**Hand-over: attic air inlet with damper and mixing fan**

The customer equips poultry and pig houses. In cold weather they want to draw tempered air from the attic through the ceiling and mix it with the warm room air before it reaches the animals. They need a ceiling inlet with a damper and a slow mixing fan under it. Volume is 1,000 a year.

- **Building:** joists 38 x 140 mm at 1,219 mm centres. We supply the framing for the opening. Attic insulation lies up to 380 mm above the ceiling. The attic falls to -20 °C, and the inlet must not drip.
- **Air:** 2,000 m³/h per inlet at 10 Pa. House suction runs from 10 to 37 Pa.
- **Control:** one actuator works a whole row through a 3.2 mm steel rod, which runs under the ceiling across the joists. Each inlet gets 89 N and 250 mm of travel. If a limit switch fails, one inlet may see 267 N and must hold.
- **Shut:** it closes by itself if the line is lost, with no more than 0.5% of the duct section left open.
- **Fan:** throws air sideways all round, not down on the animals. 230 V single phase, 450 W at most. Nothing hangs lower than 350 mm below the ceiling; the lowest ceiling is 3.1 m. A 100 N push from below must not bring the guard onto the fan.
- **Service:** fuse and terminals are reached from the room with the guard on.
- **Environment:** ammonia, dust, hosing between batches. Electrics IP55.
- **Fitting:** two people, no lift over 40 kg.
- **Cost aim:** €900 ex works, without framing.

The maker is an ordinary ventilation-equipment firm. It has machining, sheet-metal, joinery and assembly shops, and uses outside suppliers for castings, plastics, wire goods, coatings, composites, motors and controls.

---

**What the brief asks of the damper and the airway**

Two cases size the moving parts. On opening, the cable works against 37 Pa, the damper's weight and whatever shuts it. With a failed limit switch, 267 N pulls the damper against its stops. The airway must pass 0.56 m³/s at 10 Pa, where air moves at about 4.1 m/s before losses.

**A duct that leaves room for its own fittings**

The duct is 825.5 x 762 mm inside. The fan's beam (164 mm wide) and the cable guard (113 mm over its flanges) cross its mouth. Between the mounting angles that leaves 822 x 482 mm, or 0.40 m². A duct only 600 mm wide would leave 0.26 m² before damper and rotor take their share.

The walls are 441 mm high, which clears the insulation by 61 mm. The height also keeps the open damper's tail inside the duct: at its lowest it is 145 mm above the ceiling.

**Walls that do not sweat**

A single steel sheet has almost no thermal resistance and would drip. A moulded insulated shell would do, but a tool for a box this size weighs heavily on the cost aim at 1,000 a year. I choose flat panels: 22 mm of rigid foam between two 0.5 mm prepainted galvanised skins. At about 0.03 W/m·K the foam gives 0.7 m²K/W. Whether that keeps the inner skin above the dew point, where the wall rises out of the insulation, must still be worked out; I need the house's temperature and humidity from the buyer.

The skins are laser-cut with their pilot holes, the cores routed, and the layers glued in a press. Corner brackets, cap and mounting angles are folded galvanised sheet and cover nearly all the raw edges. The short walls' inner skins end inside the corner, with 11 mm of foam between them and the cold brackets and outer skins; if they touched, they would drip. The walls stand on the angles' flanges, so the screws in thin skin only locate them.

**Where to put the damper's axis**

A damper hinged at its end shuts firmly but is heavy to open: (23 N suction + 39 N weight) x 408 mm is 25 N·m, or about 172 N on the cable's 147 mm lever. One hinged at its middle has neither weight nor suction to shut it. I put the axis 137 mm off centre, which gives a 545 mm leaf and a 271 mm tail.

The opening pull is then (62 N x 137 mm + 12.5 N of spring x 217 mm) / 147 mm = 76 N. This takes the damper as about 4 kg, still to be weighed. Steel skins would add some 3.3 kg and bring the pull to about 106 N, so the damper's pan and lower skin are 0.5 mm aluminium 5052 on a foam core.

Shut, the leaf lies on ledges folded into the cap, with a lap of about 13 mm, and the tail lies under the cap's wide flange. There is no gasket to rot. Water that drips from the cold cap can still freeze the leaf to its ledges, so the thermal breaks must prevent that too.

**Why weight alone will not shut it**

The damper's middle lies 15.5 mm above its axis. At 85 degrees its weight has passed over the pivot and no longer closes it. A stainless spring from the leaf to a channel across the duct does.

The actuator's limit is set at 70 degrees, which takes 192 mm of line. Two rubber bumpers stop the damper at 85 degrees, at 217 mm. There the cable's lever is only 67 mm, so 267 N puts at most 267 x 67 / 240 = 75 N on the bumpers together.

**Pivots and cable in ammonia**

Greased bearings would collect dust. The pins are stainless 304 flat bar with a turned 7.8 mm journal, running dry in moulded acetal bushings. The pin nearer the cable sees about 250 N; at the tip of its 29 mm journal that is 7.3 N·m, or 156 MPa.

A 2.4 mm stainless cable runs from the tail round a 47.6 mm pulley, 20 times its diameter, to a clamp on the rod. Keepers hold a slack cable in the groove. A folded guard keeps rod and cable out of the fan; holes in its sides let a socket reach the clamp for adjustment.

**A flat fan, with its motor up in the duct**

An axial fan would blow down on the animals. A radial rotor throws all round: a disc, six blades and a ring of aluminium sheet, blind-riveted, 1,067 mm across. At 1,400 rpm its rim would run at 78 m/s; a 250 W gear motor at 190 rpm brings that to 10.6 m/s.

Gear case, motor and shaft are 395 mm long, more than the 350 mm allowed below the ceiling. So the motor stands in the rotor's eye and rises through a window in the beam into the duct. The beam is a 2.5 mm galvanised channel, screwed under joists and headers.

A keyed aluminium hub drives the disc. A wedge-locked M10 bolt and an end washer hold the rotor up.

**A wire guard and a box outside it**

The guard is steel wire: a top ring, a side coil and a floor spiral, welded to eight ribs and four hangers, then hot-dip galvanised. It hangs on four bolts, and its floor lies 328 mm below the ceiling. The fused junction box sits on a plate beside the joist, outside the guard, with its lid facing down.

**Making and buying at 1,000 a year**

Sheet parts come off the laser and press brake with one bend radius per thickness. Pins and hub are turned, and timber is sawn. Only the bushing has a mould. Motor, pulley, cable, clamps, bumpers, tapes, glands, box, isolating switch and fasteners are bought.

**Order of assembly**

1. Laminate walls and damper. Join the walls with the corner brackets and push in the bushings.
2. Rivet the cap and screw it on. Lower the damper through it on edge, swing it level, and fit pins, tabs and bumpers.
3. Screw on angles and channel; hook on spring and cable.
4. Nail the framing, lift the inlet in from below, screw it up and feed sealing tape into the gap.
5. Fit pulley, cable guard, rod and clamp.
6. Lift the beam with its motor, then fit cord guide and box. Fit the rotor, then the guard.

**Check against the brief**

- **Framing and insulation:** met; the framing fits joists at 1,219 mm centres, and the duct's top is 441 mm above the ceiling, against 380 mm of insulation.
- **Dripping at -20 °C:** not met at the cap, the damper's edge and the damper's screws; the rest to be tested. Brackets and cap are bare metal. A single sheet from attic to duct would drip. The cap is one, and so is the damper pan's rim. Both need a thermal break. They meet when the damper is shut, so the two breaks have to be worked out together, and the damper must still close to 0.5%. The short walls' inner skins touch the cap's underside, so its break must part them from it too. The damper's six screws stand in aluminium sleeves that join its two skins. Each sleeve has 50 mm² of metal at about 160 W/m·K and could carry as much heat as 50 x 160 / 0.03 = 267,000 mm², or 0.27 m², of the foam. These need a break as well.
- **2,000 m³/h at 10 Pa:** to be tested. At a discharge coefficient of 0.6 the mouth alone passes about 3,500; damper and rotor take their share. Beam and cable guard cost over a third of the duct's section.
- **89 N:** 76 N worked out; to be tested with the friction of pulley and rod.
- **250 mm of travel:** met, 192 mm to the limit and 217 mm to the stops.
- **267 N on a failed limit:** to be tested. Each bumper hangs on one screw in a thin skin.
- **Closes by itself:** to be tested; there is no latch, only spring, weight and suction.
- **0.5% open when shut:** to be tested; I estimate 0.15%, beside the pins and over the tail's sides.
- **Sideways throw:** to be tested.
- **Supply:** 230 V met. 450 W to be tested. A small single-phase motor gives about 60% of what it draws, so 250 W at the shaft takes 250 / 0.6 = 417 W; a 370 W motor would probably draw more than 450 W. The rotor's power goes with the cube of its speed: if it took all of 370 W at 225 rpm, it takes 370 x (190 / 225)³ = 223 W at 190 rpm. Its real load is still to be measured.
- **350 mm below the ceiling:** met, 328 mm.
- **100 N on the guard:** to be tested. I estimate at most 32 mm of lift at the floor's rim, against just under 58 mm to the rivet heads: 23 mm on hangers 261 mm high, times (291 / 261)³ for these. At the middle, the hub's bolt heads leave 51 mm. A floor 30 mm higher would leave only 21 mm there, and pushed there it might touch. The lift at the middle must still be worked out against the 51 mm.
- **Fuse and terminals:** met for the fuse and supply terminals in the box; the motor's own terminals lie behind the guard. Does the buyer need these reached too?
- **IP55:** to be tested. Motor and box are rated IP55 and IP65. The earth wire has its own M12 gland at the motor's terminal box; through a bare hole, hosing would wet the terminals.
- **Ammonia, dust and hosing:** not shown. Pins, cable and spring are stainless, but cap, brackets, angles and beam are galvanised sheet with bare cut edges. The zinc they need for this air must be settled with the coil's supplier before release.
- **40 kg a lift:** to be weighed. The inlet is the heaviest at about 30 kg; the whole set is about 73 kg.
- **€900:** not costed. Flat panels, shared sheet processes and a single mould serve it.

The guard's gaps pass a hand, and its lower corner is open by up to about 93 mm. It relies on hanging 2.8 m up under the lowest ceiling, and it will not stand a hard knock. Someone on a ladder at the box can reach the rotor, so a lockable isolating switch, rated IP65, is packed with each inlet. It goes into the fan's supply, on the wall at hand height, and is thrown and locked before the climb. The model leaves it out, so the packing list has to name it.

The model that follows has no thermal break at the cap, the damper's edge and the damper's screws yet, and I won't release it without all three.

design.py (build123d, millimetres) builds the pieces and their assembly, and ends with product, the parts list, where each made piece names the folder of its shop programs. Its other words: bodies: what moves as one, the first standing still; joins: how the copies of a body hold; joints: a tree, each at 0 in the pose drawn; flexible: thin and springy; stops: copies that meet at the end of a range; couples: gears, screws, belts and cables; springs: their two ends; cables: drawn only; order: each copy with the way it comes from, and how far; show: about six seconds of the product at work; stands: false if it is held, hung or bolted down; mounted: what a wall, door or bench holds; set: formed after fitting; slack: loose by nature, but captive; hosted: borne by the machine named in part_of; part_of: the larger machine; yearly: how many are made in a year; spec: the ratings, loads, sizes and flows of such a product. Part 1 of 2:

FILE: design.py
"""Attic air inlet with a pivoting damper, in its ceiling framing, over a radial mixing fan."""
from itertools import pairwise
from math import atan2, cos, degrees, dist, radians, sin, sqrt, tan

from build123d import *


SIDES = (-1, 1)
CORNERS = [(a, b) for a in SIDES for b in SIDES]
FOOTED = (Align.CENTER, Align.CENTER, Align.MIN)
HUNG = (Align.CENTER, Align.CENTER, Align.MAX)
THIN, THICK = 1, 1.5  # galvanised sheet; every inside bend radius is one thickness
CLEAR_4, CLEAR_5, CLEAR_6, CLEAR_8, CLEAR_10, PILOT_4 = 4.5, 5.5, 6.6, 9, 11, 3
LOCK_WASHER_T, EYE_WASHER_T = 2.5, 4

# Framing: 2 x 6 timber, joists at 48 in centres
CEILING = 328
TIMBER_W, TIMBER_H = 38, 140
JOIST_X, JOIST_L = 609.5, 1450
HEADER_X, TRIMMER_Y = 464.5, 433
SPAN = JOIST_X + TIMBER_W / 2
PILOT_5, PILOT_DEPTH = 3.6, 50
NAIL_D, NAIL_L, NAIL_BACK, NAIL_SUNK, NAIL_LEAN = 3.4, 75, 34, 4, 35  # level toe nails, which carry in shear
NAIL_ROWS = [CEILING + i * TIMBER_H / 4 for i in (1, 2, 3)]

# Duct
SKIN, CORE = 0.5, 22  # skins from prepainted coil, laminated on a core against a fence and a pin in the pivot hole
FOAM = "foam"
BOARD = CORE + 2 * SKIN
IN_X, IN_Y, WALL_H = 825.5 / 2, 762 / 2, 441.3
OUT_X, OUT_Y, TOP = IN_X + BOARD, IN_Y + BOARD, CEILING + WALL_H
CORNER_LEG, CORNER_SCREW, SCREW_ROWS = 45, 34, (32, 220, 408)
LONG_SCREW_X, SHORT_SCREW_Y = 236, 252
SEAL_Z, SEAL_H, SEAL_T = CEILING + 110, 20, 15  # tape that goes in 4 thick and swells to fill the gap of 10

# Cap
SKIRT, SKIRT_SCREW, WIDE, STEP_X, LIP_END_X, RELIEF = 20, 11, 49, 179, 119, 8
CAP_RIVET_X, CAP_RIVET_Y, CAP_RIVET_HOLE = 421, 389, 4.1
RIVET_NOTCH_D = 12  # in the short cores, for the rivets' lower heads
HANG_HOLE_X, HANG_HOLE = 409, 4
LEDGE, LIP_GAP = 16, 1  # the leaf shuts on a ledge
SKIRT_GAP = 0.2  # the skirt lies on the walls, and the corner brackets end below it
CAP_SEAL_W, CAP_SEAL_T = 12, 1.5  # foam tape under the side rails, which lap over the end rails

# Damper
DAMPER_L, DAMPER_W = 816, 753
OPEN, STOP = 70, 85  # the actuator's limit, and the stops beyond it
STOP_ARM, STOP_D, STOP_L, STOP_FLOOR = 240, 20, 15, 4  # rubber bumpers on the long walls
FILL_L, FILL_W = DAMPER_L - 4 * SKIN, DAMPER_W - 4 * SKIN  # core and lower skin lie in the pan
SLEEVE_D, SLEEVE_WALL = 10, 2  # keeps each screw from crushing the core
BUSH_D, BUSH_L, BUSH_BORE, BUSH_DRAFT = 14, BOARD + 3.5, 8.1, 0.5
BUSH_FLANGE_D, BUSH_FLANGE_T, BUSH_PLAY, END_PLAY = 20, 3, 0.2, 1
HINGE_SCREWS_Y = (299.5, 337.5)
BAR_L, BAR_W, BAR_T, PIN_D, PIN_L, PIN_CHAMFER = 90, 20, 8, 7.8, 29, 0.5  # flat bar with a turned journal
PIN_SHOULDER_Y = IN_Y - BUSH_FLANGE_T - END_PLAY
PIN_HOLES = [(y - PIN_SHOULDER_Y, 0) for y in HINGE_SCREWS_Y]
UNDER = TOP - BOARD
HINGE_X, HINGE_Z = 137, UNDER - BAR_T / 2
STOP_X, _, STOP_Z = (Pos(HINGE_X, 0, HINGE_Z) * Rot(Y=STOP) * Pos(STOP_ARM, 0, (BAR_T - STOP_D) / 2)).position
LEAF_X, TAIL_X, ANCHOR_Y = -80, 305, 229
WASHER_D, WASHER_T = 25.4, 1.3
DAMPER_HOLES = [(HINGE_X, s * y) for s in SIDES for y in HINGE_SCREWS_Y] + [(LEAF_X, ANCHOR_Y), (TAIL_X, ANCHOR_Y)]

# Rigging
TROUGH_W, TROUGH_H, TROUGH_FLANGE, SLOT_L, SLOT_W = 77, 41, 18, 46, 8
RIG_Y, LINE_Y, LINE_Z, LINE_D, LINE_ENDS = 240, 257, CEILING - TROUGH_H / 2, 3.2, (-1390, 860)
TROUGH_SCREW_Y, SOCKET_HOLE, TROUGH_NOTCH_L, LINER_T, LINER_LIP = 48, 29, 84, 1, 2
SLOT_Z = LINE_Z + (SLOT_W - LINE_D) / 2 - LINER_T  # the line slides on the slots' nylon liners
TROUGH_SCREWS = [(a * JOIST_X, b * TROUGH_SCREW_Y) for a, b in CORNERS]
TAB_T, TAB_W, TAB_FOOT, TAB_EYE, TAB_EYE_D = 2, 18, 22, 14, 8
CHANNEL_W, CHANNEL_H, CHANNEL_Z, CHANNEL_TAB = 50, 25, CEILING + 35, 25
CHANNEL_SCREW_Y, CHANNEL_SCREW_Z = 12, 16
PULLEY_X, SHEAVE_D, SHEAVE_W, SHEAVE_PITCH_R, CABLE_D = 20, 47.6, 12, 21, 2.4
CHEEK_R, KEEPER_D, KEEPER_GAP = 30, 4, 0.8
PULLEY_Z = LINE_Z + SHEAVE_PITCH_R
CABLE_SLOT_X, CABLE_SLOT_L, CABLE_SLOT_W, CABLE_LEAN = PULLEY_X + 44, 40, 12, 30
THIMBLE_R, THIMBLE_GROOVE, THIMBLE_T, THIMBLE_TAPER, THIMBLE_LEG = 8, 3, 0.7, 22, 14  # R: of the cable in it
THIMBLE_Z = (TAB_EYE_D - THIMBLE_GROOVE) / 2 - THIMBLE_T - 0.1 + THIMBLE_R  # its crown bears in the tab's eye
CLIP_L = 34  # the cable clamp stands against the thimble's tip
CLIP_Z = THIMBLE_Z + THIMBLE_R * sin(radians(THIMBLE_TAPER)) + THIMBLE_LEG * cos(radians(THIMBLE_TAPER)) + CLIP_L / 2
SPRING_D, SPRING_WIRE, SPRING_COILS, SPRING_FREE = 23, 1.8, 125, 270  # close wound, initial tension 6 N at most
SPRING_FOOT, EYE_Z = CHANNEL_Z + TAB_EYE, UNDER - TAB_EYE
CLAMP_AF, CLAMP_D, CLAMP_L, CLAMP_NUT_H = 19, 12.7, 17, 11  # 1/2-13 UNC
CLAMP_X, CLAMP_SLOT = -300, 5  # 317 of free run, for strokes to 254; the slot takes lines to 3/16 in
CLAMP_GROOVE = 0.75 * CABLE_D  # the cable stands proud of it, so that the rod squeezes the cable

# Mounting angles
ANGLE_LEG, ANGLE_SCREW, ANGLE_EAR_X = 62, 330, 478  # the upright leg stands inside the duct
PLAIN_SCREWS_X, NOTCHED_SCREWS_Y = (-400, -200, 0, 200, 400), (-352, -132, 132, 352)

# Fan
BEAM_W, BEAM_H, BEAM_T = 164, 42, 2.5
BEAM_SCREW_Y = 50
BEAM_SCREWS = [(a * x, b * BEAM_SCREW_Y) for x in (HEADER_X, JOIST_X) for a, b in CORNERS]
GLAND_X, GLAND_DROP, GLAND_HOLE, GLAND_L = -586, 23, 16.2, 25  # M16 gland
CORD_D, EARTH_AT, LUG_T = 8, (-220, 40), 1.4  # cords and earth stud
EARTH_D, EARTH_GLAND_Y, EARTH_GLAND_L = 3, 30, 20  # earth wire and its M12 gland
P_CLIP_X, P_CLIP_Y, P_CLIP_W, P_CLIP_T = -340, 12, 12, 1  # its screw stands beside the motor's cord
BOX_X, BOX_Y = -530, -575  # the junction box hangs on the joist, outside the guard, with free room under its lid
BOX_W, BOX_H, BOX_SCREW_Y, BOX_LUG_T = 80, 50, 50, 3
BOX_PLATE_W, BOX_PLATE_EDGE, BOX_PLATE_SCREW = 60, 12, 18
BOX_SCREWS = [(BOX_X + s * BOX_SCREW_Y, BOX_Y) for s in SIDES]
BOX_PLATE_SCREWS = [(-JOIST_X, BOX_Y + s * BOX_PLATE_SCREW) for s in SIDES]
GUIDE_X, GUIDE_Y, GUIDE_L, GUIDE_W, GUIDE_H, GUIDE_EDGE = -567, -428, 110, 34, 18, 2  # cord guide
GUIDE_SCREW, GUIDE_HOLE = JOIST_X + GUIDE_X, 9
ROTOR_R, ROTOR_T, ROTOR_Z, ROTOR_TURN = 533.5, 3, CEILING - 255, 14.4  # ROTOR_Z: top of the disc
BLADES, BLADE_H, BLADE_FLANGE, RIVET_OFF, RIVET_HOLE = 6, 149, 19, 10, 4.9
EYE_R, BLADE_ROOT_R, BLADE_ROOT_H = 300, 100, 20
RING_RIVETS_R, DISC_RIVETS_R = (520, 418, 316), (520, 418, 266, 114)
BALANCE_R, BALANCE_D, BALANCE_HOLES = 449, 9.5, 12
SHAFT_D, SHAFT_L, SHAFT_THREAD = 25, 50, 22  # DIN 748 shaft end, with M10 to DIN 332-2
KEY_W, KEY_H, KEY_L, KEY_SEAT, KEYWAY_R = 8, 7, 40, 4, 15.8  # DIN 6885 A 8 x 7
HUB_D, HUB_H, HUB_FLANGE_D, HUB_FLANGE_T, HUB_BOLT_R, HUB_LEAD_IN = 50, 46, 96, 8, 36, 2
SPIGOT_D, SPIGOT_H, END_WASHER_T, SET_SCREW_D, SET_SCREW_L = 40, 2.5, 3, 6, 10
KEY_Z = SHAFT_L / 2 - ROTOR_T
FACE_D, FACE_SPIGOT_D, FACE_SPIGOT_H, MOTOR_BOLT_R = 140, 95, 3, 57.5  # IEC FT115 face of the gear case
GEAR_L, MOTOR_D, MOTOR_L, SHOULDER, TERMINAL_X = 130, 138, 210, 5, -125  # frame 71 motor, which rises through the beam
FACE_Z = ROTOR_Z - ROTOR_T + SHAFT_L + SHOULDER
WINDOW_D, BRACKET_L, BRACKET_TOE, BRACKET_BOLT_X, BRACKET_BOLT_Z = MOTOR_D + 5, 170, 20, 65, CEILING - 25
WEB_Z, CORD_Z = CEILING - BEAM_T, CEILING - GLAND_DROP

# Fan guard: a top ring, a coil round the side and a flat spiral beneath, welded to ribs.
# Its gaps pass a hand, so the fan must hang out of reach, 2.7 m or more above the floor.
RIBS, RIB_D, WIRE_D, KNEE_R, OVERHANG = 8, 6, 5, 7, 10
STAND_OFF = (RIB_D + WIRE_D) / 2 - 0.25  # crossing wires sink into each other as they are welded
GUARD_Z, GUARD_R, RIB_H, LEAN = CEILING - 320, 557, 260, radians(11.3)
RING_H, WIND_START = 255, 135
COIL_H, COIL_PITCH, COIL_SPANS = 247, 76.2, 25
SPIRAL_R, SPIRAL_PITCH, SPIRAL_SPANS = 552, 79, 47
RIB_END_R, HANGER_END_X, PLATE_D, PLATE_T, DRAIN_D = 40, 160, 160, 3, 20  # a plate ties the ribs' inner ends
HANGER_Y, HANGER_H, HANGER_EYE_R, HANGER_EYE_L = (BEAM_W + RIB_D) / 2, 291, 7.5, 12


def cone(h, y=0, off=0):
    """x of the ribs' cone at a height h and a side distance y, or of a wire that stands off it."""
    return sqrt((GUARD_R + h * tan(LEAN) + off / cos(LEAN)) ** 2 - y**2)


GUARD_BOLT_X = cone(HANGER_H, HANGER_Y) + HANGER_EYE_R * cos(LEAN)
GUARD_BOLT_Z = GUARD_Z + HANGER_H - HANGER_EYE_R * sin(LEAN)


def fold(plane, t, corners, length):
    """Folded sheet, from the corners of its middle line; it runs half its length each way from the plane."""
    legs = [(Vector(a), Vector(b), (Vector(b) - a).normalized()) for a, b in pairwise(corners)]
    with BuildPart() as sheet:
        with BuildSketch(plane):
            with BuildLine():
                ends = []
                for face in Vector(0, 0, t / 2), Vector(0, 0, -t / 2):
                    pen = start = legs[0][0] + legs[0][2].cross(face)
                    for (_, corner, way), (_, _, next_way) in pairwise(legs):
                        flat = Line(pen, corner - way * 1.5 * t + way.cross(face))
                        pen = corner + next_way * 1.5 * t + next_way.cross(face)
                        TangentArc(flat @ 1, pen, tangent=way)
                    ends.append((start, Line(pen, legs[-1][1] + legs[-1][2].cross(face)) @ 1))
                for a, b in zip(*ends):
                    Line(a, b)
            make_face()
        extrude(amount=length / 2, both=True)
    return sheet.part


def holes(plane, points, d, depth=5):
    """Punches for a set of holes, to be subtracted."""
    with BuildPart() as punches:
        with BuildSketch(plane):
            with Locations(*points):
                Circle(d / 2)
        extrude(amount=depth, both=True)
    return punches.part


def panel(length, height, t, *hole_sets, foot=0):
    """One layer of a board, lying flat, its origin in the middle of the board's lower edge."""
    with BuildPart() as layer:
        with BuildSketch():
            with Locations((0, foot)):
                Rectangle(length, height - foot, align=(Align.CENTER, Align.MIN))
            for points, d in hole_sets:
                with Locations(*points):
                    Circle(d / 2, mode=Mode.SUBTRACT)
        extrude(amount=t)
    return layer.part


def timber(length, pilots):
    with BuildPart() as member:
        Box(length, TIMBER_W, TIMBER_H, align=FOOTED)
        with Locations(*pilots):
            Hole(PILOT_5 / 2, PILOT_DEPTH)
    return member.part


BEAM_PILOTS = [(s * BEAM_SCREW_Y, 0) for s in SIDES]
JOIST_PILOTS = BEAM_PILOTS + [(RIG_Y + s * TROUGH_SCREW_Y, 0) for s in SIDES] + [(GUIDE_Y, 0)] + [(y, 0) for _, y in BOX_PLATE_SCREWS]
TRIMMER_PILOTS = [(x, 0) for x in PLAIN_SCREWS_X] + [(GUIDE_X + GUIDE_SCREW, GUIDE_Y + TRIMMER_Y)]
HEADER_PILOTS = BEAM_PILOTS + [(y, 0) for y in NOTCHED_SCREWS_Y]


def make_joist():
    return timber(JOIST_L, JOIST_PILOTS)


def make_trimmer():
    return timber(2 * JOIST_X - TIMBER_W, TRIMMER_PILOTS)


def make_header():
    return timber(2 * TRIMMER_Y - TIMBER_W, HEADER_PILOTS)


def wall_pilots(half, screw):
    """Pilot holes of an outer skin: for the corner brackets and the cap."""
    row = [(half - CORNER_SCREW, z) for z in SCREW_ROWS] + [(screw, WALL_H - SKIRT_SCREW)]
    return [(s * x, z) for s in SIDES for x, z in row], PILOT_4


LONG_PILOTS, SHORT_PILOTS = wall_pilots(OUT_X, LONG_SCREW_X), wall_pilots(OUT_Y, SHORT_SCREW_Y)
ANGLE_PILOTS = [(s * ANGLE_SCREW, SCREW_ROWS[0]) for s in SIDES]
CHANNEL_PILOTS = [(RIG_Y + s * CHANNEL_SCREW_Y, CHANNEL_Z + CHANNEL_SCREW_Z - CEILING) for s in SIDES]
STOP_PILOT, PIVOT = [(STOP_X, STOP_Z - CEILING)], [(HINGE_X, HINGE_Z - CEILING)]
LONG_INNER_PILOTS, SHORT_INNER_PILOTS = (ANGLE_PILOTS + STOP_PILOT, PILOT_4), (ANGLE_PILOTS + CHANNEL_PILOTS, PILOT_4)
BUSH_TIP_D = round(BUSH_D - 2 * BOARD * tan(radians(BUSH_DRAFT)), 1)
FILL_HOLES = [(x, y + FILL_W / 2) for x, y in DAMPER_HOLES]


def make_long_outer_skin():
    return panel(2 * IN_X, WALL_H, SKIN, (PIVOT, BUSH_TIP_D + BUSH_PLAY), LONG_PILOTS)


def make_long_core():
    return panel(2 * IN_X, WALL_H, CORE, (PIVOT, BUSH_TIP_D), LONG_PILOTS, LONG_INNER_PILOTS)


def make_long_inner_skin():
    """Both inner skins end above the mounting angle's bend."""
    return panel(2 * IN_X, WALL_H, SKIN, (PIVOT, BUSH_D + BUSH_PLAY), LONG_INNER_PILOTS, foot=THICK)


def make_short_outer_skin():
    """Ends short of the bends of corner brackets and cap."""
    return panel(2 * (OUT_Y - THIN), WALL_H - THIN, SKIN, SHORT_PILOTS)


def make_short_core():
    return panel(2 * OUT_Y, WALL_H, CORE, ([(s * CAP_RIVET_Y, WALL_H) for s in SIDES], RIVET_NOTCH_D), SHORT_PILOTS, SHORT_INNER_PILOTS)


def make_short_inner_skin():
    """Ends halfway through the long walls, clear of the cold corner brackets."""
    return panel(2 * IN_Y + BOARD, WALL_H, SKIN, SHORT_INNER_PILOTS, foot=THICK)


def make_damper_pan():
    """The top skin; its rim turns down over the core's edge. Origin: the middle of its top face."""
    with BuildPart() as pan:
        for plane, width, length in (Plane.YZ, DAMPER_W, DAMPER_L), (Plane.XZ, DAMPER_L, DAMPER_W):
            side, mid = (width - SKIN) / 2, -SKIN / 2
            add(fold(plane, SKIN, [(-side, -BOARD), (-side, mid), (side, mid), (side, -BOARD)], length - 6 * SKIN))
        add(holes(Plane.XY, DAMPER_HOLES, CLEAR_5), mode=Mode.SUBTRACT)
    return pan.part


def make_damper_skin():
    return panel(FILL_L, FILL_W, SKIN, (FILL_HOLES, CLEAR_5))


def make_damper_core():
    return panel(FILL_L, FILL_W, CORE, (FILL_HOLES, SLEEVE_D))


def make_damper_sleeve():
    with BuildPart() as sleeve:
        Cylinder(SLEEVE_D / 2, CORE, align=FOOTED)
        Hole(SLEEVE_D / 2 - SLEEVE_WALL)
    return sleeve.part


def make_corner_bracket():
    """Origin: the foot of the duct's corner."""
    mid, end, length = THIN / 2, THIN - CORNER_LEG, WALL_H - SKIRT + 1.5 * THIN
    with BuildPart() as bracket:
        add(fold(Plane.XY.offset(length / 2), THIN, [(end, mid), (mid, mid), (mid, end)], length))
        for leg in Plane.XZ, Plane.YZ:
            add(holes(leg, [(-CORNER_SCREW, z) for z in SCREW_ROWS], CLEAR_4), mode=Mode.SUBTRACT)
    return bracket.part


def cap_rail(half, lift, inner, screw, rivet):
    """Skirt and top of a rail along x. Origin: the middle of the wall's outer top edge; +y is inward."""
    with BuildPart() as rail:
        skirt, top = -SKIRT_GAP - THIN / 2, lift + THIN / 2
        add(fold(Plane.YZ, THIN, [(skirt, 2 * THIN - SKIRT), (skirt, top), *inner], 2 * half))
        add(holes(Plane.XZ, [(s * screw, -SKIRT_SCREW) for s in SIDES], CLEAR_4), mode=Mode.SUBTRACT)
        add(holes(Plane.XY, [(s * rivet[0], rivet[1]) for s in SIDES], CAP_RIVET_HOLE), mode=Mode.SUBTRACT)
    return rail.part


def lip(y, top):
    """Corners of the lip that turns down inside the wall, and of the ledge under the leaf."""
    return [(y, top), (y, -BOARD - THIN / 2), (y + LEDGE, -BOARD - THIN / 2)]


def make_right_rail():
    top, lip_y = 1.5 * THIN, BOARD + LIP_GAP + THIN / 2
    rim, start = lip_y - 2.5 * THIN, LIP_GAP - IN_X
    with BuildPart() as rail:
        add(cap_rail(OUT_X, THIN, [(rim, top)], LONG_SCREW_X, (CAP_RIVET_X, OUT_Y - CAP_RIVET_Y)))
        add(fold(Plane.YZ.offset((start + LIP_END_X) / 2), THIN, [(rim, top), *lip(lip_y, top)], LIP_END_X - start))
        with Locations((STEP_X, rim, THIN)):  # wide flange over the tail
            Box(OUT_X - STEP_X, WIDE - rim, THIN, align=Align.MIN)
        with Locations(*[(s * OUT_X, 0, 0) for s in SIDES]):  # corner reliefs
            Box(2 * RELIEF, RELIEF, RELIEF, align=FOOTED, mode=Mode.SUBTRACT)
    return rail.part


def make_left_rail():
    return mirror(make_right_rail(), Plane.YZ)


END_RAIL_HOLES = SHORT_SCREW_Y, (CAP_RIVET_Y, OUT_X - CAP_RIVET_X)


def make_tail_rail():
    with BuildPart() as rail:
        add(cap_rail(OUT_Y - THIN, 0, [(WIDE, THIN / 2)], *END_RAIL_HOLES))
        add(holes(Plane.XY, [(0, OUT_X - HANG_HOLE_X)], HANG_HOLE), mode=Mode.SUBTRACT)
    return rail.part


def make_leaf_rail():
    top, rim = THIN / 2, BOARD - THIN
    with BuildPart() as rail:
        add(cap_rail(OUT_Y - THIN, 0, [(rim, top)], *END_RAIL_HOLES))
        add(fold(Plane.YZ, THIN, [(rim, top), *lip(BOARD + 1.5 * THIN, top)], 2 * (IN_Y - LEDGE - LIP_GAP - 2.5 * THIN)))
    return rail.part


def mounting_angle(half, ear, seat, timber_screws):
    """Origin: the middle of the wall's inner foot. The flange lies toward +y: it carries the wall, closes its foot and passes under the timber."""
    mid, root, edge = -THICK / 2, 2 * THICK, seat + TIMBER_W / 2
    with BuildPart() as angle:
        add(fold(Plane.YZ, THICK, [(mid, ANGLE_LEG), (mid, mid), (root, mid)], 2 * (half - root)))
        with Locations((0, root, 0)):
            Box(2 * ear, edge - root, THICK, align=(Align.CENTER, Align.MIN, Align.MAX))
        add(holes(Plane.XZ, ANGLE_PILOTS, CLEAR_4), mode=Mode.SUBTRACT)
        add(holes(Plane.XY, [(x, seat) for x in timber_screws], CLEAR_5), mode=Mode.SUBTRACT)
    return angle.part

def make_plain_angle():
    return mounting_angle(IN_X, ANGLE_EAR_X, TRIMMER_Y - IN_Y, PLAIN_SCREWS_X)


def make_notched_angle():
    """The channel's screws take their thread in its leg, at either hand."""
    with BuildPart() as angle:
        add(mounting_angle(IN_Y, IN_Y + THICK, HEADER_X - IN_X, NOTCHED_SCREWS_Y))
        add(holes(Plane.XZ, [(s * y, z) for s in SIDES for y, z in CHANNEL_PILOTS], PILOT_4 + 0.2), mode=Mode.SUBTRACT)
        Box(BEAM_W + 4, 4 * TIMBER_W, 4 * THICK, mode=Mode.SUBTRACT)  # notch for the fan beam
    return angle.part


def make_hinge_pin():
    """Origin: the shoulder that takes the side thrust; the journal points along +x."""
    with BuildPart() as pin:
        Box(BAR_L, BAR_W, BAR_T, align=(Align.MAX, Align.CENTER, Align.CENTER))
        with BuildSketch(Plane.YZ):
            Circle(PIN_D / 2)
        extrude(amount=PIN_L)
        chamfer(pin.faces().sort_by(Axis.X)[-1].edges(), PIN_CHAMFER)
        with Locations(*PIN_HOLES):
            Hole(CLEAR_5 / 2)
    return pin.part

def make_bushing():
    """Origin: the flange's face on the wall."""
    with BuildPart() as bushing:
        with BuildSketch():
            Circle(BUSH_D / 2)
        extrude(amount=BUSH_L, taper=BUSH_DRAFT)
        Cylinder(BUSH_FLANGE_D / 2, BUSH_FLANGE_T, align=HUNG)
        with BuildSketch(Plane.XY.offset(BUSH_L)):
            Circle(BUSH_BORE / 2)
        extrude(amount=-BUSH_L - BUSH_FLANGE_T, taper=-BUSH_DRAFT, mode=Mode.SUBTRACT)
    return bushing.part


def make_anchor_tab():
    """Origin: its screw hole, on the face that bears; the ear stands at +y."""
    mid, ear = TAB_T / 2, RIG_Y - ANCHOR_Y
    with BuildPart() as tab:
        add(fold(Plane.YZ, TAB_T, [(ear - TAB_FOOT, mid), (ear, mid), (ear, TAB_EYE + TAB_W / 2)], TAB_W))
        fillet(tab.edges().filter_by(Axis.Y).group_by(Axis.Z)[-1], 5)
        add(holes(Plane.XY, [(0, 0)], CLEAR_5), mode=Mode.SUBTRACT)
        add(holes(Plane.XZ.offset(-ear), [(0, TAB_EYE)], TAB_EYE_D), mode=Mode.SUBTRACT)
    return tab.part


def make_cable_channel():
    """Spans the duct and carries the pulley and the spring's foot. Origin: the middle of its top face."""
    mid, side, end = THICK / 2, (CHANNEL_W - THICK) / 2, IN_X - 1.5 * THICK
    with BuildPart() as channel:
        add(fold(Plane.YZ, THICK, [(-side, -CHANNEL_H), (-side, -mid), (side, -mid), (side, -CHANNEL_H)], 2 * IN_X - 8 * THICK))
        add(fold(Plane.XZ, THICK, [(-end, CHANNEL_TAB), (-end, -mid), (end, -mid), (end, CHANNEL_TAB)], CHANNEL_W - 7 * THICK))
        add(holes(Plane.YZ, [(s * CHANNEL_SCREW_Y, CHANNEL_SCREW_Z) for s in SIDES], CLEAR_4, IN_X), mode=Mode.SUBTRACT)
        add(holes(Plane.XY, [(PULLEY_X, 0)], CLEAR_6), mode=Mode.SUBTRACT)
        add(holes(Plane.XY, [(LEAF_X, ANCHOR_Y - RIG_Y)], CLEAR_5), mode=Mode.SUBTRACT)
        with BuildSketch(Plane((CABLE_SLOT_X, 0, 0))):  # the branch cable passes here
            SlotOverall(CABLE_SLOT_L, CABLE_SLOT_W)
        extrude(amount=-THICK, mode=Mode.SUBTRACT)
    return channel.part


def make_cable_guard():
    """Trough that keeps the main line out of the fan. Origin: its middle, at the ceiling."""
    mid, side, end = THICK / 2, (TROUGH_W - THICK) / 2, SPAN - THICK / 2
    floor, edge = mid - TROUGH_H, TROUGH_W / 2 + TROUGH_FLANGE
    with BuildPart() as trough:
        hat = [(-edge, -mid), (-side, -mid), (-side, floor), (side, floor), (side, -mid), (edge, -mid)]
        add(fold(Plane.YZ, THICK, hat, 2 * SPAN - 6 * THICK))
        add(fold(Plane.XZ, THICK, [(-end, -THICK), (-end, floor), (end, floor), (end, -THICK)], TROUGH_W - 5 * THICK))
        add(holes(Plane.XY, TROUGH_SCREWS, CLEAR_5), mode=Mode.SUBTRACT)
        with Locations(*[(s * (IN_X + HEADER_X + TIMBER_W / 2) / 2, 0, 0) for s in SIDES]):  # the mounting angles pass here
            Box(TROUGH_NOTCH_L, 2 * edge, 6 * THICK, mode=Mode.SUBTRACT)
        with BuildSketch(Plane.YZ):
            with Locations((0, SLOT_Z - CEILING)):
                SlotOverall(SLOT_L, SLOT_W)
        extrude(amount=SPAN, both=True, mode=Mode.SUBTRACT)
        # With the damper shut, the line clamp goes in here, and a 19 mm socket reaches it from either side
        add(holes(Plane.XZ, [(CLAMP_X, LINE_Z - CEILING)], SOCKET_HOLE, TROUGH_W), mode=Mode.SUBTRACT)
    return trough.part


def make_spring():
    with BuildPart() as spring:
        Cylinder(SPRING_D / 2, EYE_Z - SPRING_FOOT, align=FOOTED)
        Hole(SPRING_D / 2 - SPRING_WIRE)
    return spring.part


MOTOR_BOLTS = PolarLocations(MOTOR_BOLT_R, 4, 45).locations
HUB_BOLTS = PolarLocations(HUB_BOLT_R, 4, 45).locations
BLADE_PLACES = [place * Pos(0, -RIVET_OFF) for place in PolarLocations(0, BLADES)]  # the rivet rows are radial


def make_fan_beam():
    """Origin: the middle of its top face."""
    mid, side = BEAM_T / 2, (BEAM_W - BEAM_T) / 2
    with BuildPart() as beam:
        add(fold(Plane.YZ, BEAM_T, [(-side, -BEAM_H), (-side, -mid), (side, -mid), (side, -BEAM_H)], 2 * SPAN))
        add(holes(Plane.XY, [*BEAM_SCREWS, (P_CLIP_X, P_CLIP_Y), EARTH_AT], CLEAR_5), mode=Mode.SUBTRACT)
        Hole(WINDOW_D / 2)
        for x, z in (GUARD_BOLT_X, GUARD_BOLT_Z), (BRACKET_BOLT_X, BRACKET_BOLT_Z):
            add(holes(Plane.XZ, [(s * x, z - CEILING) for s in SIDES], CLEAR_8, BEAM_W), mode=Mode.SUBTRACT)
        add(holes(Plane.XZ.offset(side), [(GLAND_X, -GLAND_DROP)], GLAND_HOLE), mode=Mode.SUBTRACT)
    return beam.part


def make_motor_bracket():
    """One hangs from each flange of the beam, and the gear case stands on their feet. Origin: the middle of its face"""
    mid, side, top = -BEAM_T / 2, (BEAM_W - 3 * BEAM_T) / 2, WEB_Z - 2 * BEAM_T - FACE_Z
    with BuildPart() as bracket:
        add(fold(Plane.YZ, BEAM_T, [(BRACKET_TOE, mid), (side, mid), (side, top)], BRACKET_L))
        Hole(FACE_SPIGOT_D / 2 + 0.25)
        add(holes(Plane.XY, MOTOR_BOLTS, CLEAR_8), mode=Mode.SUBTRACT)
        add(holes(Plane.XZ, [(s * BRACKET_BOLT_X, BRACKET_BOLT_Z - FACE_Z) for s in SIDES], CLEAR_8, BEAM_W), mode=Mode.SUBTRACT)
    return bracket.part


def make_cord_guide():
    """Leads the motor's cord along the joist, clear of the fan. Origin: the middle of its top face."""
    with BuildPart() as guide:
        Box(GUIDE_L, GUIDE_W, GUIDE_H, align=HUNG)
        fillet(guide.edges().filter_by(Axis.X), GUIDE_EDGE)
        with Locations((-GUIDE_SCREW, 0), (GUIDE_SCREW, 0)):
            Hole(CLEAR_5 / 2)
        add(holes(Plane.XZ, [(GLAND_X - GUIDE_X, -GUIDE_H / 2)], GUIDE_HOLE, GUIDE_W), mode=Mode.SUBTRACT)
    return guide.part


def make_box_plate():
    """Carries the junction box beside the joist. Origin: the middle of the box's back"""
    with BuildPart() as plate:
        with BuildSketch():
            with Locations((BOX_SCREW_Y + BOX_PLATE_EDGE, 0)):
                RectangleRounded(JOIST_X + BOX_X + BOX_SCREW_Y + 2 * BOX_PLATE_EDGE, BOX_PLATE_W, BOX_PLATE_EDGE, align=(Align.MAX, Align.CENTER))
            with Locations(*[(x - BOX_X, y - BOX_Y) for x, y in BOX_SCREWS + BOX_PLATE_SCREWS]):
                Circle(CLEAR_5 / 2, mode=Mode.SUBTRACT)
        extrude(amount=BEAM_T)
    return plate.part


def rivet_places(radii):
    return [blade * Pos(r, RIVET_OFF) for blade in BLADE_PLACES for r in radii]


def rotor_plate(bore, rivets):
    with BuildPart() as plate:
        with BuildSketch():
            Circle(ROTOR_R)
            Circle(bore / 2, mode=Mode.SUBTRACT)
            with PolarLocations(BALANCE_R, BALANCE_HOLES, 180 / BALANCE_HOLES):
                Circle(BALANCE_D / 2, mode=Mode.SUBTRACT)
            with Locations(*rivet_places(rivets)):
                Circle(RIVET_HOLE / 2, mode=Mode.SUBTRACT)
        extrude(amount=ROTOR_T)
    return plate.part


def make_rotor_ring():
    return rotor_plate(2 * EYE_R, RING_RIVETS_R)


def make_rotor_disc():
    with BuildPart() as disc:
        add(rotor_plate(SPIGOT_D + 0.3, DISC_RIVETS_R))
        add(holes(Plane.XY, HUB_BOLTS, CLEAR_8), mode=Mode.SUBTRACT)
    return disc.part


def make_blade():
    """Origin: beside the rotor's axis, on the disc, in the plane of the web's back."""
    mid, tip, neck = THICK / 2, ROTOR_R - 0.5, BLADE_H - 3 * THICK
    with BuildPart() as blade:
        section = [(BLADE_FLANGE, mid), (mid, mid), (mid, BLADE_H - mid), (BLADE_FLANGE, BLADE_H - mid)]
        add(fold(Plane.YZ.offset((BLADE_ROOT_R + tip) / 2), THICK, section, tip - BLADE_ROOT_R))
        with BuildSketch(Plane.XZ):  # the root slopes away under the ring's eye
            Polygon((BLADE_ROOT_R, BLADE_ROOT_H), (EYE_R, neck), (EYE_R, BLADE_H), (BLADE_ROOT_R, BLADE_H), align=None)
        extrude(amount=-BLADE_FLANGE, mode=Mode.SUBTRACT)
        for z, radii in (0, DISC_RIVETS_R), (BLADE_H, RING_RIVETS_R):
            add(holes(Plane.XY.offset(z), [(r, RIVET_OFF) for r in radii], RIVET_HOLE), mode=Mode.SUBTRACT)
    return blade.part


def make_hub():
    """Origin: the flange's face on the disc."""
    with BuildPart() as hub:
        Cylinder(HUB_FLANGE_D / 2, HUB_FLANGE_T, align=FOOTED)
        Cylinder(HUB_D / 2, HUB_H, align=FOOTED)
        Cylinder(SPIGOT_D / 2, SPIGOT_H, align=HUNG)
        with Locations((0, 0, HUB_H)):  # the chamfer finds the shaft as the rotor is lifted on
            CounterSinkHole(SHAFT_D / 2, SHAFT_D / 2 + HUB_LEAD_IN, counter_sink_angle=90)
        Box(KEYWAY_R, KEY_W, 2 * HUB_H, align=(Align.MIN, Align.CENTER, Align.CENTER), mode=Mode.SUBTRACT)
        with Locations(*HUB_BOLTS):
            Hole(CLEAR_8 / 2)
        with BuildSketch(Plane.YZ):  # set screw, onto the key
            with Locations((0, KEY_Z)):
                Circle(SET_SCREW_D / 2)
        extrude(amount=HUB_D, mode=Mode.SUBTRACT)
    return hub.part


def make_end_washer():
    """Lies flat on the shaft's end, and the hub's bolts keep it from turning"""
    with BuildPart() as washer:
        Cylinder(HUB_FLANGE_D / 2, END_WASHER_T, align=FOOTED)
        Hole(CLEAR_10 / 2)
        with Locations(*HUB_BOLTS):
            Hole(CLEAR_8 / 2)
    return washer.part


def wire(path, d):
    with BuildPart() as part:
        with BuildSketch(Plane(path @ 0, z_dir=path % 0)):
            Circle(d / 2)
        sweep(path=path)
    return part.part


def rib_path(start, y, height, eye=False):
    """Runs out along x under the rotor, then leans outward as it rises."""
    with BuildLine(Plane.XZ) as path:
        leg = FilletPolyline((start, 0), (cone(0, y), 0), (cone(height, y), height), radius=KNEE_R)
        if eye:
            crown = JernArc(leg @ 1, leg % 1, HANGER_EYE_R, -180)
            back = Line(crown @ 1, crown @ 1 + (crown % 1) * HANGER_EYE_L)
            JernArc(back @ 1, back % 1, HANGER_EYE_R, -90)
    return path.wire()


def wound_path(level, spans):
    """Arcs from rib to rib; level gives the radius and the height after so many turns."""
    def point(span):
        r, h = level(span / RIBS)
        return Vector(r, 0, h).rotate(Axis.Z, WIND_START + 360 * span / RIBS)

    with BuildLine() as path:
        last = Line(point(0) - (point(0.001) - point(0)).normalized() * OVERHANG, point(0))
        for span in range(1, spans + 1):
            last = TangentArc(last @ 1, point(span), tangent=last % 1)
        Line(last @ 1, last @ 1 + (last % 1) * OVERHANG)
    return path.wire()


RING_R = cone(RING_H, off=STAND_OFF)
RIB_PATH, HANGER_PATH = rib_path(RIB_END_R, 0, RIB_H), rib_path(HANGER_END_X, HANGER_Y, HANGER_H, eye=True)
COIL_PATH = wound_path(lambda turns: (cone(COIL_H - COIL_PITCH * turns, off=STAND_OFF), COIL_H - COIL_PITCH * turns), COIL_SPANS)
SPIRAL_PATH = wound_path(lambda turns: (SPIRAL_R - SPIRAL_PITCH * turns, -STAND_OFF), SPIRAL_SPANS)


def make_guard_ring():
    with BuildPart() as ring:
        Torus(RING_R, WIRE_D / 2)
    return ring.part


def make_guard_coil():
    return wire(COIL_PATH, WIRE_D)


def make_guard_spiral():
    return wire(SPIRAL_PATH, WIRE_D)


def make_guard_rib():
    return wire(RIB_PATH, RIB_D)


def make_guard_hanger():
    return wire(HANGER_PATH, RIB_D)


def make_guard_plate():
    with BuildPart() as plate:
        Cylinder(PLATE_D / 2, PLATE_T, align=FOOTED)
        Hole(DRAIN_D / 2)
    return plate.part


# Bought parts
def turned(*steps, bore=0):
    """Stack of (diameter, from z, to z)."""
    with BuildPart() as part:
        for d, z0, z1 in steps:
            with Locations((0, 0, z0)):
                Cylinder(d / 2, z1 - z0, align=FOOTED)
        if bore:
            Hole(bore / 2)
    return part.part


def hexagon(flats, height, *steps, bore=0):
    with BuildPart() as part:
        with BuildSketch():
            RegularPolygon(flats / 2, 6, major_radius=False)
        extrude(amount=height)
        if steps:
            add(turned(*steps))
        if bore:
            Hole(bore / 2)
    return part.part


def pan_screw(d, length, head, height, pointed=True):
    with BuildPart() as screw:
        add(turned((d, -length, 0), (head, 0, height)))
        fillet(screw.edges().sort_by(Axis.Z)[-1], height / 2)
        if pointed:
            chamfer(screw.edges().sort_by(Axis.Z)[0], 0.4 * d)
    return screw.part


def make_sheet_screw():
    """No. 8 self-drilling screw with a hexagon washer head."""
    with BuildPart() as screw:
        add(hexagon(7, 4, (8.8, 0, 0.8), (4.2, -13, 0)))
        chamfer(screw.edges().sort_by(Axis.Z)[0], 1.5)
    return screw.part


def make_cap_rivet():
    with BuildPart() as rivet:
        with BuildSketch(Plane.XZ):
            with BuildLine():
                rim = Polyline((3.5, 0), (2, 0), (2, -2), (3.5, -2))
                top = TangentArc((0, 2.4), rim @ 0, tangent=(1, 0))
                foot = TangentArc((0, -4.4), rim @ 1, tangent=(1, 0))
                Line(top @ 0, foot @ 0)
            make_face()
        revolve(axis=Axis.Z)
    return rivet.part


def make_blind_rivet():
    grip = ROTOR_T + THICK
    return turned((9.5, 0, 1.4), (4.8, -9.5, 0), (6.8, -grip - 2, -grip))


def make_pulley_strap():
    """Two keepers between its cheeks hold a slack cable in the groove. Origin: its axle; the M6 stud points up."""
    crown = CHANNEL_Z - THICK - PULLEY_Z
    side = SHEAVE_W / 2 + 0.5 + THICK / 2
    with BuildPart() as strap:
        add(fold(Plane.YZ, THICK, [(-side, -10), (-side, crown - THICK / 2), (side, crown - THICK / 2), (side, -10)], 22))
        for s in SIDES:
            with Locations(Plane.XZ.offset(s * side)):
                Cylinder(CHEEK_R, THICK)
        with BuildSketch(Plane.XZ):
            Circle(3)
            with PolarLocations((SHEAVE_D + KEEPER_D) / 2 + KEEPER_GAP, 2, -90, 90 - CABLE_LEAN, endpoint=True):
                Circle(KEEPER_D / 2)
        extrude(amount=side + THICK, both=True)
        add(turned((6, crown, crown + 12)))
    return strap.part


def make_sheave():
    with BuildPart() as sheave:
        Cylinder(SHEAVE_D / 2, SHEAVE_W)
        Torus(SHEAVE_PITCH_R - CABLE_D / 2 + 4, 4, mode=Mode.SUBTRACT)
        Hole(3.1)
    return sheave.part


def make_clamp_bolt():
    """Split bolt: the nut presses the main line onto the branch cable, which lies in a groove under the head."""
    with BuildPart() as bolt:
        add(hexagon(CLAMP_AF, 7, (CLAMP_D, -CLAMP_L, 0)), rotation=(0, 0, 30))
        Box(CLAMP_D, CLAMP_SLOT, CLAMP_L, align=HUNG, mode=Mode.SUBTRACT)
        Box(CLAMP_AF, CABLE_D, CLAMP_GROOVE, align=FOOTED, mode=Mode.SUBTRACT)
    return bolt.part


def make_thimble():
    """Origin: the middle of the tab's eye; the cable leaves along +z."""
    with BuildPart() as thimble:
        with BuildLine(Plane.YZ):
            crown = CenterArc((0, THIMBLE_Z), THIMBLE_R, -90, 90 + THIMBLE_TAPER)
            Line(crown @ 1, crown @ 1 + (crown % 1) * THIMBLE_LEG)
        with BuildSketch(Plane.XZ):
            with Locations((0, THIMBLE_Z - THIMBLE_R)):
                Circle(THIMBLE_GROOVE / 2 + THIMBLE_T)
                Circle(THIMBLE_GROOVE / 2, mode=Mode.SUBTRACT)
                Rectangle(THIMBLE_R, THIMBLE_R, align=(Align.CENTER, Align.MAX), mode=Mode.SUBTRACT)
        sweep()
        mirror(about=Plane.XZ)
    return thimble.part


def make_cable_clamp():
    """Two bolts press a plate on both parts of the cable, which run along z."""
    with BuildPart() as clamp:
        Box(6, 12, CLIP_L)
        with Locations(*[Pos(3, 0, s * CLIP_L / 4) * Rot(Y=90) for s in SIDES]):
            add(hexagon(7, 3.2, (4, 0, 6)))
        with BuildSketch():
            SlotOverall(2 * CABLE_D, CABLE_D, rotation=90)
        extrude(amount=CLIP_L, both=True, mode=Mode.SUBTRACT)
    return clamp.part


def make_slot_liner():
    """Grommet strip, run round the edge of a slot. Origin: the middle of the slot."""
    with BuildPart() as liner:
        with BuildSketch(Plane.YZ.offset(THICK / 2)):
            SlotOverall(SLOT_L + 2 * LINER_LIP, SLOT_W + 2 * LINER_LIP)
        extrude(amount=LINER_T)
        mirror(about=Plane.YZ)
        for wall, mode in (0, Mode.ADD), (LINER_T, Mode.SUBTRACT):
            with BuildSketch(Plane.YZ):
                SlotOverall(SLOT_L - 2 * wall, SLOT_W - 2 * wall)
            extrude(amount=THICK / 2 + wall, both=True, mode=mode)
    return liner.part


def make_damper_stop():
    with BuildPart() as stop:
        Cylinder(STOP_D / 2, STOP_L, align=FOOTED)
        with Locations((0, 0, STOP_L)):
            CounterBoreHole(CLEAR_4 / 2, 6, STOP_L - STOP_FLOOR)
    return stop.part


def make_earth_lug():
    with BuildPart() as lug:
        Cylinder(5, LUG_T, align=HUNG)
        with Locations((10, 0, 0)):
            Box(12, 4, LUG_T, align=HUNG)
        with Locations((12, 0, 0)):
            Box(8, 4, 4, align=HUNG)
        Hole(2.65)
    return lug.part

def make_cord_clip():
    """Holds the motor's cord up, clear of the rotor. Origin: its screw hole, on the face that bears."""
    with BuildPart() as clip:
        with BuildSketch(Plane.YZ):
            with Locations((-P_CLIP_Y, 0)):
                Rectangle(P_CLIP_Y + P_CLIP_W / 2, 2 * P_CLIP_T, align=(Align.MIN, Align.MAX))
            with Locations((-P_CLIP_Y, -P_CLIP_T - CORD_D / 2)):
                Circle(CORD_D / 2 + P_CLIP_T)
                Circle(CORD_D / 2, mode=Mode.SUBTRACT)
        extrude(amount=P_CLIP_W / 2, both=True)
        Hole(CLEAR_5 / 2)
    return clip.part


def make_frame_seal():
    """One length of tape round the duct, drawn at its free thickness."""
    with BuildPart() as seal:
        with BuildSketch():
            RectangleRounded(2 * (OUT_X + SEAL_T), 2 * (OUT_Y + SEAL_T), SEAL_T)
            Rectangle(2 * OUT_X, 2 * OUT_Y, mode=Mode.SUBTRACT)
        extrude(amount=SEAL_H)
    return seal.part


def make_cap_seal():
    """Runs from the leaf rail to the tail rail, drawn at its free thickness."""
    with BuildPart() as seal:
        with Locations(((BOARD - THIN - WIDE) / 2, 0, 0)):
            Box(2 * OUT_X - BOARD + THIN - WIDE, CAP_SEAL_W, CAP_SEAL_T, align=FOOTED)
    return seal.part


def make_gland():
    return hexagon(19, 3.5, (16, -8, 0), (21, 5.5, GLAND_L), (15, 0, 6), bore=CORD_D)

def make_motor():
    """Gear case, motor and fan cowl, with the terminal box at -x. Origin: the gear case's face."""
    with BuildPart() as motor:
        add(turned((FACE_SPIGOT_D, -FACE_SPIGOT_H, 0), (FACE_D, 0, GEAR_L), (MOTOR_D, GEAR_L, GEAR_L + MOTOR_L)))
        fillet(motor.edges().sort_by(Axis.Z)[-1], 15)
        with Locations((TERMINAL_X, 0, GEAR_L + 5)):
            Box(75, 90, 60, align=(Align.MIN, Align.CENTER, Align.MIN))
        add(make_gland().moved(facing((TERMINAL_X, 0, CORD_Z - FACE_Z), BACK_X)))
        earth_gland = hexagon(15, 3.5, (12, -8, 0), (16, 5.5, EARTH_GLAND_L), (11, 0, 6), bore=EARTH_D)
        add(earth_gland.moved(facing((TERMINAL_X, EARTH_GLAND_Y, CORD_Z - FACE_Z), BACK_X)))
        with Locations(*MOTOR_BOLTS):
            Hole(4, 20)
        Hole(16.05, 60)
    return motor.part


def make_motor_shaft():
    """Origin: its end."""
    with BuildPart() as shaft:
        add(turned((SHAFT_D - 0.03, 0, SHAFT_L), (32, SHAFT_L, SHAFT_L + SHOULDER + 59.9)))
        chamfer(shaft.edges().sort_by(Axis.Z)[0], 1)
        Hole(5, SHAFT_THREAD)
        with Locations((SHAFT_D / 2 - KEY_SEAT, 0, SHAFT_L / 2)):
            add(make_key(), mode=Mode.SUBTRACT)
    return shaft.part


def make_key():
    with BuildPart() as key:
        with BuildSketch(Plane.YZ):
            SlotOverall(KEY_L, KEY_W, rotation=90)
        extrude(amount=KEY_H)
    return key.part


def make_junction_box():
    """Its lid faces down, and its lugs lie outside the sealed room. Origin: the middle of its back."""
    with BuildPart() as box:
        Box(BOX_W, BOX_W, BOX_H, align=HUNG)
        fillet(box.edges().filter_by(Axis.Z), 6)
        with BuildSketch():
            SlotCenterToCenter(2 * BOX_SCREW_Y, 16, rotation=90)
        extrude(amount=-BOX_LUG_T)
        with Locations((0, -BOX_SCREW_Y), (0, BOX_SCREW_Y)):
            Hole(CLEAR_5 / 2)
        with Locations(*[facing((s * BOX_W / 2, 0, CORD_Z - WEB_Z), (s, 0, 0)) for s in SIDES]):
            add(make_gland())
    return box.part


def facing(at, way):
    return Plane(at, z_dir=way).location


def upright(x, y, along):
    """Stands a board's layer on the ceiling's level."""
    return Plane((x, y, CEILING), along, (along[1], -along[0], 0)).location


def wall_screws(x, y, off, z):
    """A screw near each end of each wall, its head standing off the skin by off."""
    return [facing(at, way) for a, b in CORNERS
            for at, way in (((a * x, b * (OUT_Y + off), z), (0, b, 0)), ((a * (OUT_X + off), b * y, z), (a, 0, 0)))]


def toe_nails(x, y, along, across):
    """Three nails, driven from a member's inner face along and across it into the one that it butts on."""
    way = -Vector(along) * cos(radians(NAIL_LEAN)) - Vector(across) * sin(radians(NAIL_LEAN))
    return [facing(Vector(x, y, z) - Vector(along) * NAIL_BACK - way * NAIL_SUNK, way) for z in NAIL_ROWS]


def tail_eye(angle):
    """x and z of the cable's eye with the damper so far open."""
    a, x, z = radians(angle), TAIL_X - HINGE_X, EYE_Z - HINGE_Z
    return HINGE_X + x * cos(a) + z * sin(a), HINGE_Z - x * sin(a) + z * cos(a)


UP, DOWN, ALONG_X, ALONG_Y, BACK_X, BACK_Y = (0, 0, 1), (0, 0, -1), (1, 0, 0), (0, 1, 0), (-1, 0, 0), (0, -1, 0)
LEAD = PULLEY_X + SHEAVE_PITCH_R * cos(radians(CABLE_LEAN)), PULLEY_Z - SHEAVE_PITCH_R * sin(radians(CABLE_LEAN))
STROKE, STOP_STROKE = (round(dist(tail_eye(0), LEAD) - dist(tail_eye(angle), LEAD)) for angle in (OPEN, STOP))
CABLE_WAY, STOP_WAY = ((Vector(LEAD[0], 0, LEAD[1]) - (x, 0, z)).normalized() for x, z in (tail_eye(0), tail_eye(STOP)))
LOOP = Plane((TAIL_X, RIG_Y, EYE_Z), Vector(ALONG_Y).cross(CABLE_WAY), CABLE_WAY).location
LOOP_SWING = round(STOP + CABLE_WAY.get_angle(STOP_WAY))
ROTOR, FLIP = Pos(0, 0, ROTOR_Z) * Rot(Z=ROTOR_TURN), Rot(X=180)
JOIST_FACE, HEADER_FACE, TRIMMER_FACE = (middle - TIMBER_W / 2 for middle in (JOIST_X, HEADER_X, TRIMMER_Y))
NAILS = [p for a, b in CORNERS for p in toe_nails(a * JOIST_FACE, b * TRIMMER_FACE, (a, 0), (0, b))]
NAILS += [p for a, b in CORNERS for p in toe_nails(a * HEADER_FACE, b * TRIMMER_FACE, (0, b), (a, 0))]
STOPS = [facing((STOP_X, s * IN_Y, STOP_Z), (0, -s, 0)) for s in SIDES]
SHEET_SCREWS = [p for z in SCREW_ROWS for p in wall_screws(OUT_X - CORNER_SCREW, OUT_Y - CORNER_SCREW, THIN, CEILING + z)]
SHEET_SCREWS += wall_screws(LONG_SCREW_X, SHORT_SCREW_Y, SKIRT_GAP + THIN, TOP - SKIRT_SCREW)
SHEET_SCREWS += [p * FLIP for p in wall_screws(ANGLE_SCREW, ANGLE_SCREW, -BOARD - THICK, CEILING + SCREW_ROWS[0])]
SHEET_SCREWS += [facing((a * (IN_X - 2 * THICK), y, CEILING + z), (-a, 0, 0)) for a in SIDES for y, z in CHANNEL_PILOTS]
SHEET_SCREWS += [p * Pos(0, 0, STOP_FLOOR) for p in STOPS]
TIMBER_SCREWS = [(x, s * TRIMMER_Y, CEILING - THICK) for s in SIDES for x in PLAIN_SCREWS_X]
TIMBER_SCREWS += [(s * HEADER_X, y, CEILING - THICK) for s in SIDES for y in NOTCHED_SCREWS_Y]
TIMBER_SCREWS += [(x, RIG_Y + y, CEILING - THICK) for x, y in TROUGH_SCREWS]
TIMBER_SCREWS += [(x, y, WEB_Z) for x, y in BEAM_SCREWS]
TIMBER_SCREWS += [(GUIDE_X + s * GUIDE_SCREW, GUIDE_Y, CEILING - GUIDE_H) for s in SIDES]
TIMBER_SCREWS += [(x, y, WEB_Z) for x, y in BOX_PLATE_SCREWS]
GUARD_BOLTS, BRACKET_BOLTS = ([facing((a * x, b * BEAM_W / 2, z), (0, b, 0)) for a, b in CORNERS]
                              for x, z in ((GUARD_BOLT_X, GUARD_BOLT_Z), (BRACKET_BOLT_X, BRACKET_BOLT_Z)))

if __name__ == "__main__":
    sheet_screw, timber_screw = make_sheet_screw(), pan_screw(4.8, 50, 9.1, 4)
    damper_screw, box_screw, short_screw = (pan_screw(5, length, 9.5, 3.7, False) for length in (40, 16, 12))
    nut_5, nut_6 = hexagon(8, 4.7, (7.5, 4.7, 6.2), bore=5), hexagon(10, 5.2, (9.4, 5.2, 7), bore=6)
    nut_8 = hexagon(13, 6.8, (12.2, 6.8, 9.2), bore=8)
    bolt_20, bolt_25 = hexagon(13, 5.3, (8, -20, 0)), hexagon(13, 5.3, (8, -25, 0))
    big_washer, nail = turned((WASHER_D, 0, WASHER_T), bore=5.3), pan_screw(NAIL_D, NAIL_L, 7, 1.2)
    lock_washer, eye_washer = turned((16.6, 0, LOCK_WASHER_T), bore=8.7), turned((21, 0, EYE_WASHER_T), bore=8.4)
    cap_rivet, blind_rivet = make_cap_rivet(), make_blind_rivet()
    corner, tab, blade, rib, hanger = make_corner_bracket(), make_anchor_tab(), make_blade(), make_guard_rib(), make_guard_hanger()
    clamp = Pos(CLAMP_X, LINE_Y - LINE_D / 2, LINE_Z) * Rot(X=90)
    under_rotor = ROTOR * Pos(0, 0, -ROTOR_T - END_WASHER_T) * FLIP
    gland = facing((GLAND_X, -BEAM_W / 2, CORD_Z), (0, -1, 0))
    assembly = Compound(children=[
        *[Pos(s * JOIST_X, 0, CEILING) * Rot(Z=90) * make_joist() for s in SIDES],  # Joist
        *[Pos(0, s * TRIMMER_Y, CEILING) * make_trimmer() for s in SIDES],  # Trimmer
        *[Pos(s * HEADER_X, 0, CEILING) * Rot(Z=90) * make_header() for s in SIDES],  # Header
        *[place * nail for place in NAILS],  # Nail
        *[upright(0, y, ALONG_X) * make_long_outer_skin() for y in (SKIN - OUT_Y, OUT_Y)],  # Long outer skin
        *[upright(0, y, ALONG_X) * make_long_core() for y in (-IN_Y - SKIN, OUT_Y - SKIN)],  # Long core
        *[upright(0, y, ALONG_X) * make_long_inner_skin() for y in (-IN_Y, IN_Y + SKIN)],  # Long inner skin
        *[upright(x, 0, ALONG_Y) * make_short_outer_skin() for x in (-OUT_X, OUT_X - SKIN)],  # Short outer skin
        *[upright(x, 0, ALONG_Y) * make_short_core() for x in (SKIN - OUT_X, IN_X + SKIN)],  # Short core
        *[upright(x, 0, ALONG_Y) * make_short_inner_skin() for x in (-IN_X - SKIN, IN_X)],  # Short inner skin
        *[Pos(a * OUT_X, b * OUT_Y, CEILING) * Rot(Z=degrees(atan2(b, a)) - 45) * corner for a, b in CORNERS],  # Corner bracket
        Pos(0, -OUT_Y, TOP) * make_right_rail(),  # Right rail-1
        Pos(0, OUT_Y, TOP) * Rot(Z=180) * make_left_rail(),  # Left rail-1
        Pos(OUT_X, 0, TOP) * Rot(Z=90) * make_tail_rail(),  # Tail rail-1
        Pos(-OUT_X, 0, TOP) * Rot(Z=-90) * make_leaf_rail(),  # Leaf rail-1
        *[Pos(a * CAP_RIVET_X, b * CAP_RIVET_Y, TOP + 2 * THIN) * cap_rivet for a, b in CORNERS],  # Cap rivet
        *[Rot(Z=a) * Pos(0, IN_Y, CEILING) * make_plain_angle() for a in (180, 0)],  # Plain angle
        *[Rot(Z=a) * Pos(0, IN_X, CEILING) * make_notched_angle() for a in (90, -90)],  # Notched angle
        *[place * sheet_screw for place in SHEET_SCREWS],  # Sheet screw
        *[place * make_damper_stop() for place in STOPS],  # Damper stop
        *[Pos(0, s * (IN_Y + BOARD / 2), TOP) * make_cap_seal() for s in SIDES],  # Cap seal
